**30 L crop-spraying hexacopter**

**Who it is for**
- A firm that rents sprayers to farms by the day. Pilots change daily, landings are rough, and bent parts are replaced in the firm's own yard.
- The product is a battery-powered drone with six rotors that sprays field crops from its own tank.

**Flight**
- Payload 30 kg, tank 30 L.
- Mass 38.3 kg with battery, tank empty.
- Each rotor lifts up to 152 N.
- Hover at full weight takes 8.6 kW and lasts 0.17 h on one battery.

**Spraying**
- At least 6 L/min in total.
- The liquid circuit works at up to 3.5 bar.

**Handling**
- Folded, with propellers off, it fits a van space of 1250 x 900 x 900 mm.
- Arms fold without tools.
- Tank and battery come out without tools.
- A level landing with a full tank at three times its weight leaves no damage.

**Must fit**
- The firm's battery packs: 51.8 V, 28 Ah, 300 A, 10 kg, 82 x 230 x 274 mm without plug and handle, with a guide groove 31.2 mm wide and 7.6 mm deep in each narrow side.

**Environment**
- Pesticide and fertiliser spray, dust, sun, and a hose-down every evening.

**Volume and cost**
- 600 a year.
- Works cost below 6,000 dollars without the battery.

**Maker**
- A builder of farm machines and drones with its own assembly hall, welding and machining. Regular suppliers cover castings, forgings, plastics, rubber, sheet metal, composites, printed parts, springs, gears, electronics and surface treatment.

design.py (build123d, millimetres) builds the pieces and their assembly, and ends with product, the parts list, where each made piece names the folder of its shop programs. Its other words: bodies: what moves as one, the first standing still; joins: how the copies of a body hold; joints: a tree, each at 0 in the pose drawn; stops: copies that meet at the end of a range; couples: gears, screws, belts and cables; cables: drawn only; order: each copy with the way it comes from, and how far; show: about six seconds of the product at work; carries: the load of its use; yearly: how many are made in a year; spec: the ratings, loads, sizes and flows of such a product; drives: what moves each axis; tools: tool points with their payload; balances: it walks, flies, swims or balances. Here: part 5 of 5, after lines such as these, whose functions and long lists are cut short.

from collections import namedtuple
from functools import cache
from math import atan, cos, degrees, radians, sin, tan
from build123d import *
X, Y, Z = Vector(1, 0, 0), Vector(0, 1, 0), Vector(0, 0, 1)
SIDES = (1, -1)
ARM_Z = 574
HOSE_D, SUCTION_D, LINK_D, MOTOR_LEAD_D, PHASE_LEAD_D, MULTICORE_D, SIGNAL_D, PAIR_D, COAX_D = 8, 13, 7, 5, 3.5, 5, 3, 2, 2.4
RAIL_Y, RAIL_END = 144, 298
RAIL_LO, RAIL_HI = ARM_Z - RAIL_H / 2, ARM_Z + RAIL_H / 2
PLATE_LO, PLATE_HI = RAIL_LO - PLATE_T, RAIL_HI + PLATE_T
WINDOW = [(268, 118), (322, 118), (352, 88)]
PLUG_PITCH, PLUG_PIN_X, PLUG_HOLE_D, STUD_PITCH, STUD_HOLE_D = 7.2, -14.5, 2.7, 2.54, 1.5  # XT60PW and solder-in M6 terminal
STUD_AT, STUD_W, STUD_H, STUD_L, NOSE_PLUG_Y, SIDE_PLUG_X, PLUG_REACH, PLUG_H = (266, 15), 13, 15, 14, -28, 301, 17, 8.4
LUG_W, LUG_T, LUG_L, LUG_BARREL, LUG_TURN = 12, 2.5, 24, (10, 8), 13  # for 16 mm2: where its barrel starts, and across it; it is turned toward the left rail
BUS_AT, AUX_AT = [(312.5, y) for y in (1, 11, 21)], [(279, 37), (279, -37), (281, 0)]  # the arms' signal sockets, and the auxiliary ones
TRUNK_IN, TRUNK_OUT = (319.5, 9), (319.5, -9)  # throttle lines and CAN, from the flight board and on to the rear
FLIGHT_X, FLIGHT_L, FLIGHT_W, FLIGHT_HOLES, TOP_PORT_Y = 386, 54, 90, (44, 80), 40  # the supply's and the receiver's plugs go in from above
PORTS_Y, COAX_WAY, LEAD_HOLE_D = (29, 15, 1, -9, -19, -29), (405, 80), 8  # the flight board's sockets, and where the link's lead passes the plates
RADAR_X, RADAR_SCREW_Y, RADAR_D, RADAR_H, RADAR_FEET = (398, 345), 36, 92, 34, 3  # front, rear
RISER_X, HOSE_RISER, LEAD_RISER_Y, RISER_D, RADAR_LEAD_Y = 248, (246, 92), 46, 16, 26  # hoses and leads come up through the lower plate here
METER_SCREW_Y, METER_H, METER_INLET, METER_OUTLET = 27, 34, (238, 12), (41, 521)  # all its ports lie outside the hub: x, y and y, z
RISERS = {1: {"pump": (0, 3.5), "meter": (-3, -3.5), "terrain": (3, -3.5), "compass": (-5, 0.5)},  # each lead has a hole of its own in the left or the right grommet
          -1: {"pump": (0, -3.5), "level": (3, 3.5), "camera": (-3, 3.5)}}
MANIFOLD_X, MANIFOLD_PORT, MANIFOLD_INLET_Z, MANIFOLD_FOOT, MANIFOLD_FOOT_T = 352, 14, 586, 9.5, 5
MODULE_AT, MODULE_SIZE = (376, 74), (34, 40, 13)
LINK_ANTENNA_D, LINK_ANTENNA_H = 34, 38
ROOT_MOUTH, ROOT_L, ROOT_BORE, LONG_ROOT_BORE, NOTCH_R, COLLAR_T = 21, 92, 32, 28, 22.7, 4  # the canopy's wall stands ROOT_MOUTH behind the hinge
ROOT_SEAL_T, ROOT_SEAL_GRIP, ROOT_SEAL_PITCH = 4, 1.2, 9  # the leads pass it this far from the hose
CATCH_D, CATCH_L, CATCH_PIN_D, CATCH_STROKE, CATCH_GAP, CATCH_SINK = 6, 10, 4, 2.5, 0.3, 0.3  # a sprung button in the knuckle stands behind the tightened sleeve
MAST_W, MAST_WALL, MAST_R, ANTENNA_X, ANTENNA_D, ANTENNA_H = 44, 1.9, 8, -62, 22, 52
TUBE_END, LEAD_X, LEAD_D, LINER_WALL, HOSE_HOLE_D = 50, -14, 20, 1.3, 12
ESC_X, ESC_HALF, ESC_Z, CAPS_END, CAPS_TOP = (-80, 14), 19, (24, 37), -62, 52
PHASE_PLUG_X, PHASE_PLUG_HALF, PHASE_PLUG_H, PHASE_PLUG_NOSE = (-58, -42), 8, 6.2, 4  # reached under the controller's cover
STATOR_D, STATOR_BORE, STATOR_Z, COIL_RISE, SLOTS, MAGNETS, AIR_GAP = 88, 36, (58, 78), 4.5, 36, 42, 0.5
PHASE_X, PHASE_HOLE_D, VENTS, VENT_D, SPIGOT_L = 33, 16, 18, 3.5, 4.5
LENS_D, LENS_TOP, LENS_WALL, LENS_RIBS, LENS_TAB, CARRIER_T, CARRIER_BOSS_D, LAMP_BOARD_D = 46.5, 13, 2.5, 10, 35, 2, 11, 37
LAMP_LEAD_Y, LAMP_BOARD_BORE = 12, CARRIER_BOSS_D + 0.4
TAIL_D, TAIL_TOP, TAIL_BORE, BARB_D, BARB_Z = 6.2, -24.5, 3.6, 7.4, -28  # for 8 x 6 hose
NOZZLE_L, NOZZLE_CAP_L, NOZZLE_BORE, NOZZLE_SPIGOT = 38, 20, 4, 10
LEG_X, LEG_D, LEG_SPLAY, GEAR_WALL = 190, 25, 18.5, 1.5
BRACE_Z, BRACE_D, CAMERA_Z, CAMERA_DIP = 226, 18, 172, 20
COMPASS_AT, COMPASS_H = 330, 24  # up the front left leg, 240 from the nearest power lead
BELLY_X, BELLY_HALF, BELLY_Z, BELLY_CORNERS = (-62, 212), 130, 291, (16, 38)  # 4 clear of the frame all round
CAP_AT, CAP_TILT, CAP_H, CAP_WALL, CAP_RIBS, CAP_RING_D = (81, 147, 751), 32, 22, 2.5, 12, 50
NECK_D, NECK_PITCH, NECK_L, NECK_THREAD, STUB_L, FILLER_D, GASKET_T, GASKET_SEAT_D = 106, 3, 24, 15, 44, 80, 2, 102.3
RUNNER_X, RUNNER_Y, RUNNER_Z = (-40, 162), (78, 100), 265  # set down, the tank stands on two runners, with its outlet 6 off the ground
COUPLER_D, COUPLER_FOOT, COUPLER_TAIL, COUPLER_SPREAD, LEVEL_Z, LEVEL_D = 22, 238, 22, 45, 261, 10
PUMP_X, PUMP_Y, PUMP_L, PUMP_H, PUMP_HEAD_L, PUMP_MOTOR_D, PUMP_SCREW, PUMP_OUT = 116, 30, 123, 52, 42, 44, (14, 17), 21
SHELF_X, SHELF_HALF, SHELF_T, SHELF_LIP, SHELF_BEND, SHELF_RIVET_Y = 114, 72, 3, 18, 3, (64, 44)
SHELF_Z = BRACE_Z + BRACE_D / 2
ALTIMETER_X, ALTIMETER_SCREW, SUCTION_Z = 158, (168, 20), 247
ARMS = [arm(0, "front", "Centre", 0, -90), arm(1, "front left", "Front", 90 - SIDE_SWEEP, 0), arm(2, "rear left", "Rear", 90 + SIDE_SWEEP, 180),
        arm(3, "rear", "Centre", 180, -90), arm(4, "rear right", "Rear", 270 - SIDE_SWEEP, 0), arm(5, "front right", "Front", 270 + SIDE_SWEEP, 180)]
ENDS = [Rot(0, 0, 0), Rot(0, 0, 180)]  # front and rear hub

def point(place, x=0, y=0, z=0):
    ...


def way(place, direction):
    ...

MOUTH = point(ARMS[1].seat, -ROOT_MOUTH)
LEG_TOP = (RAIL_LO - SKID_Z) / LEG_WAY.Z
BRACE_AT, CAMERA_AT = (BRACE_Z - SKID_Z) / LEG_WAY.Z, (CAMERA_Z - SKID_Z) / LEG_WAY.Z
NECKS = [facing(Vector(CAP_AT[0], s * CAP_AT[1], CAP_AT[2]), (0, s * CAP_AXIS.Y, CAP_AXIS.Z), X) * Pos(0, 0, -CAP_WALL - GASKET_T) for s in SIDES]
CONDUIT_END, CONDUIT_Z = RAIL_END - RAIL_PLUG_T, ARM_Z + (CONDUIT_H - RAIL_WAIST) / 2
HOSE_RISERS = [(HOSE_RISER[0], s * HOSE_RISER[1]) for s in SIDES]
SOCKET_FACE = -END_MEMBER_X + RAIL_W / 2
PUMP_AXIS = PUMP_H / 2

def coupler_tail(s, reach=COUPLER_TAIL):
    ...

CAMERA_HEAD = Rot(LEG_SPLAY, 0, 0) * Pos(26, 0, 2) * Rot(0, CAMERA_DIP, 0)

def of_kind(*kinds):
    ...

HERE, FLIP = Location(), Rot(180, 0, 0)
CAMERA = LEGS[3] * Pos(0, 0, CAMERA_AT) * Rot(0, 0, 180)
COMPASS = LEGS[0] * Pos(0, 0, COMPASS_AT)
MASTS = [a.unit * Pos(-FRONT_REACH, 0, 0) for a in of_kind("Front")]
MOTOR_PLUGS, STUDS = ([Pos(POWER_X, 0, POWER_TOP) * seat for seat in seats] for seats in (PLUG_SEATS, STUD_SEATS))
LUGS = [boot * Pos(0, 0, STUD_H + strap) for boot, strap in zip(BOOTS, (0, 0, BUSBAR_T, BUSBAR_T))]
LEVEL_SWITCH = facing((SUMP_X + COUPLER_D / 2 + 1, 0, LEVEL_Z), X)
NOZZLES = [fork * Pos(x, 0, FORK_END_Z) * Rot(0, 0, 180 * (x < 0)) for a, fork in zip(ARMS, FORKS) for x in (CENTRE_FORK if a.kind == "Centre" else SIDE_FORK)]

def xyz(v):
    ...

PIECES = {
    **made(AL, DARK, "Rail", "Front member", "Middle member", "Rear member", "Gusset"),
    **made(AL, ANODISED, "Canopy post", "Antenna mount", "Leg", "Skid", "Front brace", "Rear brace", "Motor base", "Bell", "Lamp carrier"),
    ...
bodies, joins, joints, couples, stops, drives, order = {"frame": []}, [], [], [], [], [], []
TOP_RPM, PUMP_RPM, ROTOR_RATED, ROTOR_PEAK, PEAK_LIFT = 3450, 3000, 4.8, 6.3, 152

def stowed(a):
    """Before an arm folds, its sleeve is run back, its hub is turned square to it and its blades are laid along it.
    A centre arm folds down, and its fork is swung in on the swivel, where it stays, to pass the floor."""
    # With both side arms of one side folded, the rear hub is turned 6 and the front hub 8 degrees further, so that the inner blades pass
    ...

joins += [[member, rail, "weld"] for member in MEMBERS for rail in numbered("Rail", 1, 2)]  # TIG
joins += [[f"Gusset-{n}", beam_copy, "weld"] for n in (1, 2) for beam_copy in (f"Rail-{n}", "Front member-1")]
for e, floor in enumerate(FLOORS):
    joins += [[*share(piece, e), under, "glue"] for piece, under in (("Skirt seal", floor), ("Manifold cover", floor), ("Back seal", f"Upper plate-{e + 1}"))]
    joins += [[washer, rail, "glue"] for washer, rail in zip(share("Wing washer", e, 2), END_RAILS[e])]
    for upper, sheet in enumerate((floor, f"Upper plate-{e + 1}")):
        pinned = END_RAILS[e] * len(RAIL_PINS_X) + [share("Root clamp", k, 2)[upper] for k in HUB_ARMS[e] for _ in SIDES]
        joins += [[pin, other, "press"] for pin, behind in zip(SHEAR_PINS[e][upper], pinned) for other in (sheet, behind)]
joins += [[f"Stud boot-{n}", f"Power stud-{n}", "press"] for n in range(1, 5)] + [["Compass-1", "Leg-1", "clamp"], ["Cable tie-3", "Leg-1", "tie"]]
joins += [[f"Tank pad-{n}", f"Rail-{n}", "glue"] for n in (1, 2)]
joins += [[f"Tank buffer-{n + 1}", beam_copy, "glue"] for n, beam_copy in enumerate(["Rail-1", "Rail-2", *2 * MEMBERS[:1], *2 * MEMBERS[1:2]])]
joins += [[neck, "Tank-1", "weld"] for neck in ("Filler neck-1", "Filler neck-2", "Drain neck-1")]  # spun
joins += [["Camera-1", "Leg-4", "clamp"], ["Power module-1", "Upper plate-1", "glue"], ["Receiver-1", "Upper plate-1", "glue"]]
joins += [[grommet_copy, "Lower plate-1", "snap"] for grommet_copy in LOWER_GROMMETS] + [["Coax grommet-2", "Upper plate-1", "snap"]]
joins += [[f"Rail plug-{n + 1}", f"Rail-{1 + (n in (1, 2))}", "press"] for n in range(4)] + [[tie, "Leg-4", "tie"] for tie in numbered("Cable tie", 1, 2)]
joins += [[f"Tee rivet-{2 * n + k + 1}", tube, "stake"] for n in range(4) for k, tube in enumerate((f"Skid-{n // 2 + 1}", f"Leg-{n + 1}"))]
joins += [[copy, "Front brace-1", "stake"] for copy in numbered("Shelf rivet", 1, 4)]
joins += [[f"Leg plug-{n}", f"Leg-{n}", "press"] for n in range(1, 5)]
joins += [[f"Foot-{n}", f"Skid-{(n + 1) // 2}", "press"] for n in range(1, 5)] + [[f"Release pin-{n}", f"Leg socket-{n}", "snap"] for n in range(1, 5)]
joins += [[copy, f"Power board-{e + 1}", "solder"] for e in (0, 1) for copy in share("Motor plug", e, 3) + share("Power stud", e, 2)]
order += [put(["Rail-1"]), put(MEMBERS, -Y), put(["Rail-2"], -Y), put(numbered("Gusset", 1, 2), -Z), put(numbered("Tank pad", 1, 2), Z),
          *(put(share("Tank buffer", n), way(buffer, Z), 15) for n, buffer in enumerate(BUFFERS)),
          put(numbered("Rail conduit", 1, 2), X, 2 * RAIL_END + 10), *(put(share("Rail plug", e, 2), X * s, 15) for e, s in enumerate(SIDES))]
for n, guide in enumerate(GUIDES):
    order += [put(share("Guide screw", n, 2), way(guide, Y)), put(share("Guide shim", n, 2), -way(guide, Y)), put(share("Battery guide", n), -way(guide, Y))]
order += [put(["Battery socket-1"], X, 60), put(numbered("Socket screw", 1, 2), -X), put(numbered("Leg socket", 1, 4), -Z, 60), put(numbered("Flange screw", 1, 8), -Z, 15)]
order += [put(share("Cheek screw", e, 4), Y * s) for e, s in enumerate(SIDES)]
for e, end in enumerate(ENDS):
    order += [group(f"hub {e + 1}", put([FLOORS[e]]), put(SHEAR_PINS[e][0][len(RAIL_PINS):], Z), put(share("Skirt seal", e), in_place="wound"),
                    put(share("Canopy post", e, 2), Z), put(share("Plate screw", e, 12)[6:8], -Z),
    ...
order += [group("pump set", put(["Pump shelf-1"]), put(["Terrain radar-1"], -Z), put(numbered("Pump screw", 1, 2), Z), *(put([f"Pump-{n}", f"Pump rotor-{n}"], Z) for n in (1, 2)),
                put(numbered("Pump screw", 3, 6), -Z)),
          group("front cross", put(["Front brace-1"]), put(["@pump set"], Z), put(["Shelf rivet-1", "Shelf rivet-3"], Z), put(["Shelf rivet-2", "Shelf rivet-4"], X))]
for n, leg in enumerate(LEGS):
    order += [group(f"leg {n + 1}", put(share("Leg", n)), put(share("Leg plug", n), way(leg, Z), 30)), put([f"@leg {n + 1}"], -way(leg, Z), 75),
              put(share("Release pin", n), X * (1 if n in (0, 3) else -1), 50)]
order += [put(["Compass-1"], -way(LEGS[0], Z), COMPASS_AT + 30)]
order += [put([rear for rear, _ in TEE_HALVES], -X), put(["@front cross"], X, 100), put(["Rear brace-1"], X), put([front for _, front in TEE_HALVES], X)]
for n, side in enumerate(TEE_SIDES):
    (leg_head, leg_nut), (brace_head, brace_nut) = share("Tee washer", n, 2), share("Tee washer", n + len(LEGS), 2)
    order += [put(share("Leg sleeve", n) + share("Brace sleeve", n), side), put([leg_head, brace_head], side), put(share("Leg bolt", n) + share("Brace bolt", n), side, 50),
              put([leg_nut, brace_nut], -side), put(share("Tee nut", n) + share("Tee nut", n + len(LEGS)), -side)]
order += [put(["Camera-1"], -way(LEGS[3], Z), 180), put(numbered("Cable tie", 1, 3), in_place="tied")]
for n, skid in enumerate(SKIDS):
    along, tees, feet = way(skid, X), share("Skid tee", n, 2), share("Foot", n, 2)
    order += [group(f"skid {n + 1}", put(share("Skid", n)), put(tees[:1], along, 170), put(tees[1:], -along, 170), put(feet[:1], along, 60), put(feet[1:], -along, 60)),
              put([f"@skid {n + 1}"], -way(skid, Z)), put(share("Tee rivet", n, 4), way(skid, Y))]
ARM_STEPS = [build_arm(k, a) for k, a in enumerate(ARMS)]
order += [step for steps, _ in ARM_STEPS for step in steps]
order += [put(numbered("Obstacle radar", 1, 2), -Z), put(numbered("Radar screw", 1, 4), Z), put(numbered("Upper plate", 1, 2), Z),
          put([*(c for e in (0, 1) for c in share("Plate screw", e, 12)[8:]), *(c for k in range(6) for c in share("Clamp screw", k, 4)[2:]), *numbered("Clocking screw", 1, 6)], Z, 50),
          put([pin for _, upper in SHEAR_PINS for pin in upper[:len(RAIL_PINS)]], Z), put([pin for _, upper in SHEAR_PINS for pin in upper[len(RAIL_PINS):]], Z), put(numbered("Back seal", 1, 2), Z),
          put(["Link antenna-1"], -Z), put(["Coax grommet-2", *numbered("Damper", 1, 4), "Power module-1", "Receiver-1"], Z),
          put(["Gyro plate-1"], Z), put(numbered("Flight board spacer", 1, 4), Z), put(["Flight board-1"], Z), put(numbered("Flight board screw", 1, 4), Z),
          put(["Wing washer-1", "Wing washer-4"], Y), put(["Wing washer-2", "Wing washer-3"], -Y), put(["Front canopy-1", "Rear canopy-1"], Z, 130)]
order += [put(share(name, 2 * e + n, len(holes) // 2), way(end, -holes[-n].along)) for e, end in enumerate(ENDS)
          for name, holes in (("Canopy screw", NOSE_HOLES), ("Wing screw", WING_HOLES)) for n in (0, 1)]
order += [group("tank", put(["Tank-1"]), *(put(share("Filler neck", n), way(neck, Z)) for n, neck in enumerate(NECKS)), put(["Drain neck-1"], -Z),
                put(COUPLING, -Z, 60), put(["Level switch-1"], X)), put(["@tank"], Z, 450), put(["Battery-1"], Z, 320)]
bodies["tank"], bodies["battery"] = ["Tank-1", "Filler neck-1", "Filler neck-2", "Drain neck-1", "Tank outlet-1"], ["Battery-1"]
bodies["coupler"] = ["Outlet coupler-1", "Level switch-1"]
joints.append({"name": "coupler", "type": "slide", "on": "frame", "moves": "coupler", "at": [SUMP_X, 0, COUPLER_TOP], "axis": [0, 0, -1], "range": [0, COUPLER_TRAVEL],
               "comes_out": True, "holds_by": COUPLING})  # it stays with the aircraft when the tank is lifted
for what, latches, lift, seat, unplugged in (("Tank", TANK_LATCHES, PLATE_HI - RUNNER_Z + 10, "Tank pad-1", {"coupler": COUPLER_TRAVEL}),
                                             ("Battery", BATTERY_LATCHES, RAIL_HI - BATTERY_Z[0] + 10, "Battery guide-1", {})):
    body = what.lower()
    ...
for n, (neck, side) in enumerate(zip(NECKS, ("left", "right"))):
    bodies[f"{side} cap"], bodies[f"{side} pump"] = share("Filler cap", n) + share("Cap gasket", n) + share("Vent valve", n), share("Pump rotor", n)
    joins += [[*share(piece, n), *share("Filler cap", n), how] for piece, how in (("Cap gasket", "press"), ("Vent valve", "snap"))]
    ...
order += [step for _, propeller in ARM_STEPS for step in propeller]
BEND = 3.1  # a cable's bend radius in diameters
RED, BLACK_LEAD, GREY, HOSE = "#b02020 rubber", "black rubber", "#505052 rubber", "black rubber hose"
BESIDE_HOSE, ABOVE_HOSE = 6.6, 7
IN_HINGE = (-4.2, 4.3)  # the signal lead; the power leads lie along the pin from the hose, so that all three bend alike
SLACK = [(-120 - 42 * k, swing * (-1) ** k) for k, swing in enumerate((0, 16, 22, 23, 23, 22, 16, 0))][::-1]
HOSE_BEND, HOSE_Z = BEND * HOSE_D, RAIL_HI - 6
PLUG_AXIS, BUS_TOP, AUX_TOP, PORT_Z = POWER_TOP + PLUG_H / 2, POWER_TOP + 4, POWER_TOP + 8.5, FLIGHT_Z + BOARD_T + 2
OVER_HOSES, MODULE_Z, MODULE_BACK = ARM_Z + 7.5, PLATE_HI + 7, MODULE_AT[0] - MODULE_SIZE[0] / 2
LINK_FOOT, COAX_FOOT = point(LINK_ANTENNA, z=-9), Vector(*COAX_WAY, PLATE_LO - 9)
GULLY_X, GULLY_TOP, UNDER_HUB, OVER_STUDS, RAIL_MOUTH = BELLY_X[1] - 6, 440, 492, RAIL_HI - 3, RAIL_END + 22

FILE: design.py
def cable(d, finish, *legs, waves=()):
    """Runs from corner to corner and rounds each. A leg is a body, a place and the corners in that place. At the corners in waves it bends with the hose."""
    path = [(body, point(place, *corner)) for body, place, *spots in legs for corner in spots]
    through = [(*path[0], path[1][1] - path[0][1])]
    for (_, before), (body, at), (_, after) in zip(path, path[1:], path[2:]):
        u, v = (at - before).normalized(), (after - at).normalized()
        half, r = radians(u.get_angle(v)) / 2, HOSE_BEND if at in waves else BEND * d
        if half < 0.01:
            through.append((body, at, u))
        else:
            through += [(body, at - u * r * tan(half), u), (body, at + (v - u).normalized() * (r / cos(half) - r), u + v), (body, at + v * r * tan(half), v)]
    through.append((*path[-1], path[-1][1] - path[-2][1]))
    return {"d": d, "finish": finish, "through": [[body, xyz(at), xyz(along.normalized())] for body, at, along in through]}


def fixed(*spots, place=HERE):
    return ("frame", place, *spots)


def arm_cables(a):
    """Two power leads, the signal lead and the hose from the hub through the hinge, and the leads at the motor."""
    hub, body = ENDS[not a.front], f"{a.name} arm"
    side = round(point(hub.inverse() * a.seat).Y / MOUTH.Y)  # 1 left, 0 ahead, -1 right, as the hub looks
    plug, upright = hub * MOTOR_PLUGS[side], Pos(point(a.hinge)) * Location((0, 0, 0), a.unit.orientation)
    fold_way, pin_way = (way(upright.inverse() * a.hinge, axis) for axis in (Y, Z))
    pin_way *= 1 if pin_way.Y + pin_way.Z > 0 else -1

    def through_hinge(d, finish, start, sealed, across, *onward):
        """sealed, across: where it lies in the root's seal and in the bundle, toward the pin and along it."""
        hole, off = fold_way * sealed[0] * ROOT_SEAL_PITCH + pin_way * sealed[1] * ROOT_SEAL_PITCH, fold_way * across[0] + pin_way * across[1]
        waves = [X * x + off + fold_way * swing for x, swing in SLACK]
        return cable(d, finish, start, fixed(X * (-ROOT_L - 20) + hole, X * (12 - ROOT_L) + hole, place=a.seat), fixed(X * -30 + off, place=upright), (body, upright, X * 30 + off),
                     (body, a.unit, *waves, *onward), waves=[point(a.unit, *corner) for corner in waves])

    leads = [through_hinge(MOTOR_LEAD_D, finish, fixed(*((x, s * PLUG_PITCH / 2, PLUG_H / 2) for x in (PLUG_REACH, PLUG_REACH + (12 if side else 26))), place=plug), (0, s), (0, s * BESIDE_HOSE),
                           X * -85 + (pin_way + Y).normalized() * s * BESIDE_HOSE, (-55, s * BESIDE_HOSE, 0), (LEAD_X, s * 5.5, 0), (LEAD_X, s * 5.5, ESC_Z[0]))
             for s, finish in zip(SIDES, (RED, BLACK_LEAD))]
    socket = BUS_AT[1 + side]
    round_manifold = [(MANIFOLD_X - 14, side * 70, OVER_HOSES)] if side else [(MANIFOLD_X - 14, 25, OVER_HOSES), (MANIFOLD_X + 14, 25, OVER_HOSES)]
    bus = through_hinge(SIGNAL_D, GREY, fixed((*socket, BUS_TOP), (*socket, OVER_HOSES), *round_manifold, place=hub), (-1, 0), IN_HINGE,
                        (-55, 0, ABOVE_HOSE), (LEAD_X - 5, 0, ABOVE_HOSE), (LEAD_X - 5, 0, ESC_Z[0]))
    outlet = (MANIFOLD_X, side * MANIFOLD_PORT, ARM_Z) if side else (MANIFOLD_X + MANIFOLD_PORT, 0, ARM_Z)
    hose = through_hinge(HOSE_D, HOSE, fixed(outlet, *([(MANIFOLD_X, side * 76, ARM_Z)] if side else []), place=hub), (0, 0), (0, 0), (0, 0, 0), (0, 0, TAIL_TOP))
    level = ESC_Z[1] + PHASE_PLUG_H / 2
    phases = [cable(PHASE_LEAD_D, BLACK_LEAD, (body, a.unit, (PHASE_PLUG_X[1], y, level), (PHASE_X + 1.6, y, level), (PHASE_X + 1.6, y, STATOR_Z[0] - COIL_RISE)))
              for y in (-PHASE_LEAD_D, 0, PHASE_LEAD_D)]
    lamp = cable(SIGNAL_D, GREY, (body, a.unit, (LEAD_X + 5, 0, ESC_Z[0]), (LEAD_X + 5, 0, 9), (TUBE_END - 22, LAMP_LEAD_Y, 0), (TUBE_END + CARRIER_T, LAMP_LEAD_Y, 0)))
    return [*leads, bus, hose, *phases, lamp]


def link_end(pole, e):
    """From a lug round to the mouth of the left rail. The link from the farther stud passes over or under the other."""
    lug, hub, side, z = LUGS[2 * e + (pole < 0)], ENDS[e], SIDES[e], CONDUIT_Z + (LINK_D / 2 + 0.1) * pole
    start, corner = (point(hub.inverse() * lug, x, 0, LUG_BARREL[1] / 2) for x in (LUG_L, LUG_L + 17.5))
    level = corner.Z + LINK_D * pole * (pole != side)
    passing = [(corner.X, side * 22, level)] if pole != side else []
    return fixed(start, corner, *passing, (corner.X, side * 62, level), (corner.X, side * 92, z + 5), (RAIL_MOUTH, side * 116, z + 3), (RAIL_MOUTH, side * RAIL_Y, z), place=hub)


def backward(leg):
    return (*leg[:2], *leg[:1:-1])


def riser(s, name, top):
    x, y = RISER_X + RISERS[s][name][0], s * LEAD_RISER_Y + RISERS[s][name][1]
    return (x, y, UNDER_HUB), (x, y, top)


def to_window(s, name, drop=0):
    """Up through its hole in the grommet, and over the studs' boots to the upper plate's window."""
    foot, (x, y, z) = riser(s, name, OVER_STUDS - drop)
    return foot, (x, y, z), (WINDOW[0][0] + 12, y, z)


def to_flight_board(port):
    edge, y = FLIGHT_X - FLIGHT_L / 2, PORTS_Y[port]
    return (edge - 22, y, PORT_Z), (edge, y, PORT_Z)


def hand_cables(s):
    """What the left and the right side have alike: pump hoses, pump lead, and the loop of loose wires from the flight board to the module beside it."""
    lane, outlet_z, aux = s * (PUMP_Y - PUMP_OUT), SHELF_Z + SHELF_T + PUMP_AXIS + PUMP_OUT, AUX_AT[s < 0]
    inlet, socket, module, loop = (METER_INLET[0], s * METER_INLET[1]), s * TOP_PORT_Y, s * (MODULE_AT[1] - 8), PORT_Z + 19
    return [cable(SUCTION_D, HOSE, ("coupler", HERE, coupler_tail(s)), fixed(coupler_tail(s, 57), (PUMP_X - 22, s * PUMP_Y, SUCTION_Z), (PUMP_X - 12, s * PUMP_Y, SUCTION_Z))),
            cable(HOSE_D, HOSE, fixed((PUMP_X + PUMP_HEAD_L + 12, lane, outlet_z), (GULLY_X, lane, outlet_z), (GULLY_X, lane, GULLY_TOP), (*inlet, UNDER_HUB),
                                      (*inlet, PLATE_LO - METER_H - 8))),
            cable(MULTICORE_D, BLACK_LEAD, fixed((GULLY_X, s * PUMP_Y, SHELF_Z + SHELF_T + PUMP_AXIS + PUMP_MOTOR_D / 2), (GULLY_X, s * PUMP_Y, GULLY_TOP), *riser(s, "pump", AUX_TOP + 16),
                                                 (*aux, AUX_TOP + 16), (*aux, AUX_TOP))),
            *(cable(PAIR_D, finish, fixed((x, socket, PORT_Z + 2), (x, socket, loop), (x, module, loop), (x, module, PLATE_HI + MODULE_SIZE[2])))
              for x, finish in ((MODULE_AT[0] - 1.5, RED), (MODULE_AT[0] + 1.5, BLACK_LEAD)))]


def feed_hose(s):
    """From the flow meter up into the hub, unbroken."""
    (reach, level), riser_at = METER_OUTLET, HOSE_RISERS[s < 0]
    return (METER_INLET[0], s * reach, level), (METER_INLET[0], s * (reach + 12), level), (*riser_at, level), (*riser_at, HOSE_Z)


def trunk_end(socket, rail_side, hub):
    lane, z = RAIL_END + 18, CONDUIT_Z + 5
    return fixed((*socket, BUS_TOP), (*socket, z), (lane + 4, rail_side * 50, z), (lane + 13, rail_side * 80, z + 8), (lane + 13, rail_side * RAIL_Y, z), place=hub)


def coax(a, s):
    port, mast = MODULE_AT[1] + 12 * s, MASTS[s < 0]
    return cable(COAX_D, BLACK_LEAD, fixed((ANTENNA_X, 0, MAST_W / 2 - 8), (ANTENNA_X, 0, 6), (ANTENNA_X - 20, s * 7, 7), place=mast),
                 fixed(*((x, s * ROOT_SEAL_PITCH, 0) for x in (12 - ROOT_L, -ROOT_L - 20)), place=a.seat),
                 fixed((328, s * 104, PLATE_LO + 38), (328, s * 84 + 8, MODULE_Z), *([(328, port, MODULE_Z)] if s < 0 else []), (MODULE_BACK - 12, port, MODULE_Z), (MODULE_BACK, port, MODULE_Z)))


# Rails. Main: the battery, 51.8 V, 170 A in hover and 295 A at most, through its own fuse and switch, the socket and its two 36 mm2 straps
#   to the studs of the rear power board, and on through 16 mm2 links in the left rail's conduit to the front one. A link's lug lies on the strap
#   under one nut, so a 200 A stud passes only its own board's 85 A (150 A at most). A suppressor on each board holds spikes under 97 V.
#   There is no stop button: the handset cuts the motors, and the battery's switch isolates everything.
#   Auxiliary: 51.8 V, 5 A fuses on the front power board, for each pump and the power module.
#   The rear power board is the same piece; the CAN pins of one outlet take the battery's data lead (charge, cells, temperature, warnings).
#   Logic: the power module, up to 100 V in and 5 V 6 A out, into the flight board. Each port has a resettable fuse of its own, and no 5 V goes into the arms.
# Motors: each has its speed controller (80 A) under it, with three phase leads on a plug; two 6 mm2 leads (28 A in hover, 49 A at most) from an XT60 plug and a signal lead come through the hinge.
#   Each has a pulse-width throttle line of its own. CAN (250 kbit/s) carries only telemetry, pumps and sensors: with the bus down the motors still obey.
#   The rotor's position is sensed from the windings: no encoder, no brake. The controller also feeds its ring light, 12 V.
# Pumps: built-in controllers, one four-core lead each (supply and CAN) from the front power board.
# Sensors: front radar, terrain radar, flow meter, level switch and compass each have a port of the flight board (5 V); the rear radar sits on the rear
#   power board, which a ten-core lead in the right rail joins to the front. The three antennas and the camera with its two lamps go to the
#   receiver, and that to the flight board.
# Liquid: a dry-break coupler under the tank feeds both pumps. The left pump feeds the front manifold, the right pump the rear one through the right rail, each by one channel
#   of the flow meter; six nozzles take 3.5 L/min at 3 bar. The hoses on the pumps' and the coupler's tails have clips that aren't drawn
cables = [
    *(lead for a in ARMS for lead in arm_cables(a)),
    *(lead for s in SIDES for lead in hand_cables(s)),
    *(coax(a, s) for a, s in zip(of_kind("Front"), SIDES)),
    *(cable(LINK_D, finish, link_end(s, 0), backward(link_end(s, 1))) for s, finish in zip(SIDES, (RED, BLACK_LEAD))),
    cable(SIGNAL_D, GREY, fixed((-SOCKET_FACE, 0, ARM_Z), (RISER_X, 0, ARM_Z), (*AUX_AT[2], ARM_Z + 3), (*AUX_AT[2], AUX_TOP), place=ENDS[1])),  # the battery's data
    cable(MULTICORE_D, GREY, trunk_end(TRUNK_OUT, -1, ENDS[0]), backward(trunk_end(TRUNK_IN, 1, ENDS[1]))),
    cable(MULTICORE_D, GREY, fixed((*TRUNK_IN, BUS_TOP), (*TRUNK_IN, PORT_Z), to_flight_board(1)[1])),
    cable(MULTICORE_D, BLACK_LEAD, fixed((*AUX_AT[2], AUX_TOP), (*AUX_AT[2], MODULE_Z), (MODULE_BACK - 22, -MODULE_AT[1], MODULE_Z), (MODULE_BACK, -MODULE_AT[1], MODULE_Z))),
    cable(SIGNAL_D, GREY, fixed((RADAR_X[0], RADAR_LEAD_Y, RAIL_LO + 1), (RADAR_X[0], RADAR_LEAD_Y, PLUG_AXIS), (MANIFOLD_X - 22, 40, PLUG_AXIS), (MANIFOLD_X - 24, 36, PLATE_HI), *to_flight_board(0))),
    cable(SIGNAL_D, GREY, fixed((RADAR_X[1], RADAR_LEAD_Y, RAIL_LO + 1), (RADAR_X[1], RADAR_LEAD_Y, ARM_Z), (TRUNK_OUT[0] + 8, RADAR_LEAD_Y - 8, ARM_Z), (*TRUNK_OUT, ARM_Z), (*TRUNK_OUT, BUS_TOP), place=ENDS[1])),
    cable(SIGNAL_D, GREY, fixed((RISER_X - 3, METER_SCREW_Y + 6, PLATE_LO - 16), riser(1, "meter", PLATE_LO - 16)[1], *to_window(1, "meter")[1:], *to_flight_board(2))),
    cable(SIGNAL_D, BLACK_LEAD, fixed((ALTIMETER_X, 31, BRACE_Z), (ALTIMETER_X, SHELF_HALF + 3, BRACE_Z), (ALTIMETER_X, SHELF_HALF + 3, RUNNER_Z - 10), (GULLY_X + 8, 44, BELLY_Z - 6),
                                      (GULLY_X + 8, 20, BELLY_Z + 30), (GULLY_X, 20, GULLY_TOP), *to_window(1, "terrain", 3.5), *to_flight_board(3))),
    cable(SIGNAL_D, BLACK_LEAD, ("coupler", LEVEL_SWITCH, Z * 10, Z * 16),
          fixed((PUMP_X - 36, 0, LEVEL_Z + 16), (PUMP_X - 12, 0, LEVEL_Z), (GULLY_X, 0, LEVEL_Z), (GULLY_X, 0, GULLY_TOP - 50), (GULLY_X - 8, -20, GULLY_TOP),
                *to_window(-1, "level", 3.5), *to_flight_board(4))),
    cable(SIGNAL_D, BLACK_LEAD, fixed(point(CAMERA_HEAD, 8, 0, 25.5), point(CAMERA_HEAD, 8, 0, 40), (22, 0, 85), (LEG_D / 2 + 2, 0, 115), (LEG_D / 2 + 2, 0, LEG_TOP - CAMERA_AT - 114), place=CAMERA),
          fixed(*to_window(-1, "camera"), (MODULE_BACK - 62, -20, PLATE_HI), (MODULE_BACK - 50, MODULE_AT[1], MODULE_Z), (MODULE_BACK, MODULE_AT[1], MODULE_Z))),
    cable(SIGNAL_D, BLACK_LEAD, fixed((LEG_D / 2 + 2, 0, COMPASS_H), (LEG_D / 2 + 2, 0, LEG_TOP - COMPASS_AT - 114), place=COMPASS), fixed(*to_window(1, "compass"), *to_flight_board(5))),
    cable(COAX_D, BLACK_LEAD, fixed(LINK_FOOT + (COAX_FOOT - LINK_FOOT).normalized() * LINK_ANTENNA_D / 2, COAX_FOOT, (*COAX_WAY, MODULE_Z + 2),
                                    (MODULE_BACK + MODULE_SIZE[0], COAX_WAY[1], MODULE_Z + 2))),
    cable(HOSE_D, HOSE, fixed(*feed_hose(1), (MANIFOLD_X, HOSE_RISER[1], HOSE_Z), (MANIFOLD_X, 45, MANIFOLD_INLET_Z), (MANIFOLD_X, MANIFOLD_PORT, MANIFOLD_INLET_Z))),
    cable(HOSE_D, HOSE, fixed(*feed_hose(-1), (RAIL_MOUTH + 6, -HOSE_RISER[1], HOSE_Z), (RAIL_MOUTH + 6, -RAIL_Y, ARM_Z - 3)),
          fixed((RAIL_MOUTH + 6, RAIL_Y, ARM_Z - 3), (RAIL_MOUTH + 6, 100, HOSE_Z), (MANIFOLD_X, 55, MANIFOLD_INLET_Z), (MANIFOLD_X, MANIFOLD_PORT, MANIFOLD_INLET_Z), place=ENDS[1])),
]

ROTORS = [f"{a.name} rotor" for a in ARMS]
STOWED, FOLDS = {**stowed(ARMS[0]), **stowed(ARMS[4])}, ["front fold", "rear right fold"]
CATCHES = {f"{ARMS[k].name} catch": CATCH_STROKE for k in (0, 4)}

product = {
    "name": "Agricultural spraying hexacopter, 30 L",
    "yearly": 600,
    "pieces": PIECES,
    "bodies": bodies,
    "joins": joins,
    "joints": joints,
    "couples": couples,
    "stops": stops,
    "drives": drives,
    "tools": [{"on": "Tank-1", "at": [CAP_AT[0], 0, 500], "payload_kg": 30}],
    "balances": True,
    "cables": cables,
    "order": order,
    "carries": [{"on": ["Tank-1"], "newtons": 300}],
    "show": [{"move": CATCHES, "seconds": 0.2}, {"move": STOWED, "seconds": 1}, {"move": dict.fromkeys(FOLDS, 90), "seconds": 1}, {"move": dict.fromkeys(FOLDS, 0), "seconds": 1},
             {"move": dict.fromkeys(STOWED, 0), "seconds": 1}, {"move": dict.fromkeys(CATCHES, 0), "seconds": 0.2}, {"light": True, "seconds": 0.3},
             {"move": dict.fromkeys([*ROTORS, "left pump", "right pump"], 1800), "seconds": 3, "steady": True}],
    "spec": {"grams": 38300, "volts": 51.8, "watts": 8600, "run_hours": 0.17,  # the mass is with the battery, tank empty; the power is that of hover, full
             "loads": [{"on": f"Motor base-{k + 1}", "newtons": PEAK_LIFT, "way": [0, 0, 1]} for k in range(3)],
             "flows": [{"of": "water", "bar": 0.05, "in": xyz(point(NECKS[0], z=-NECK_L / 2)), "out": xyz(coupler_tail(1, COUPLER_TAIL - 2)), "bore": 5},
                       {"of": "water", "bar": 3.5, "in": xyz(point(ARMS[0].unit, z=TAIL_TOP - 2)), "out": xyz(point(NOZZLES[0], z=-NOZZLE_L - NOZZLE_CAP_L + 2)), "bore": 1.5}]},
}
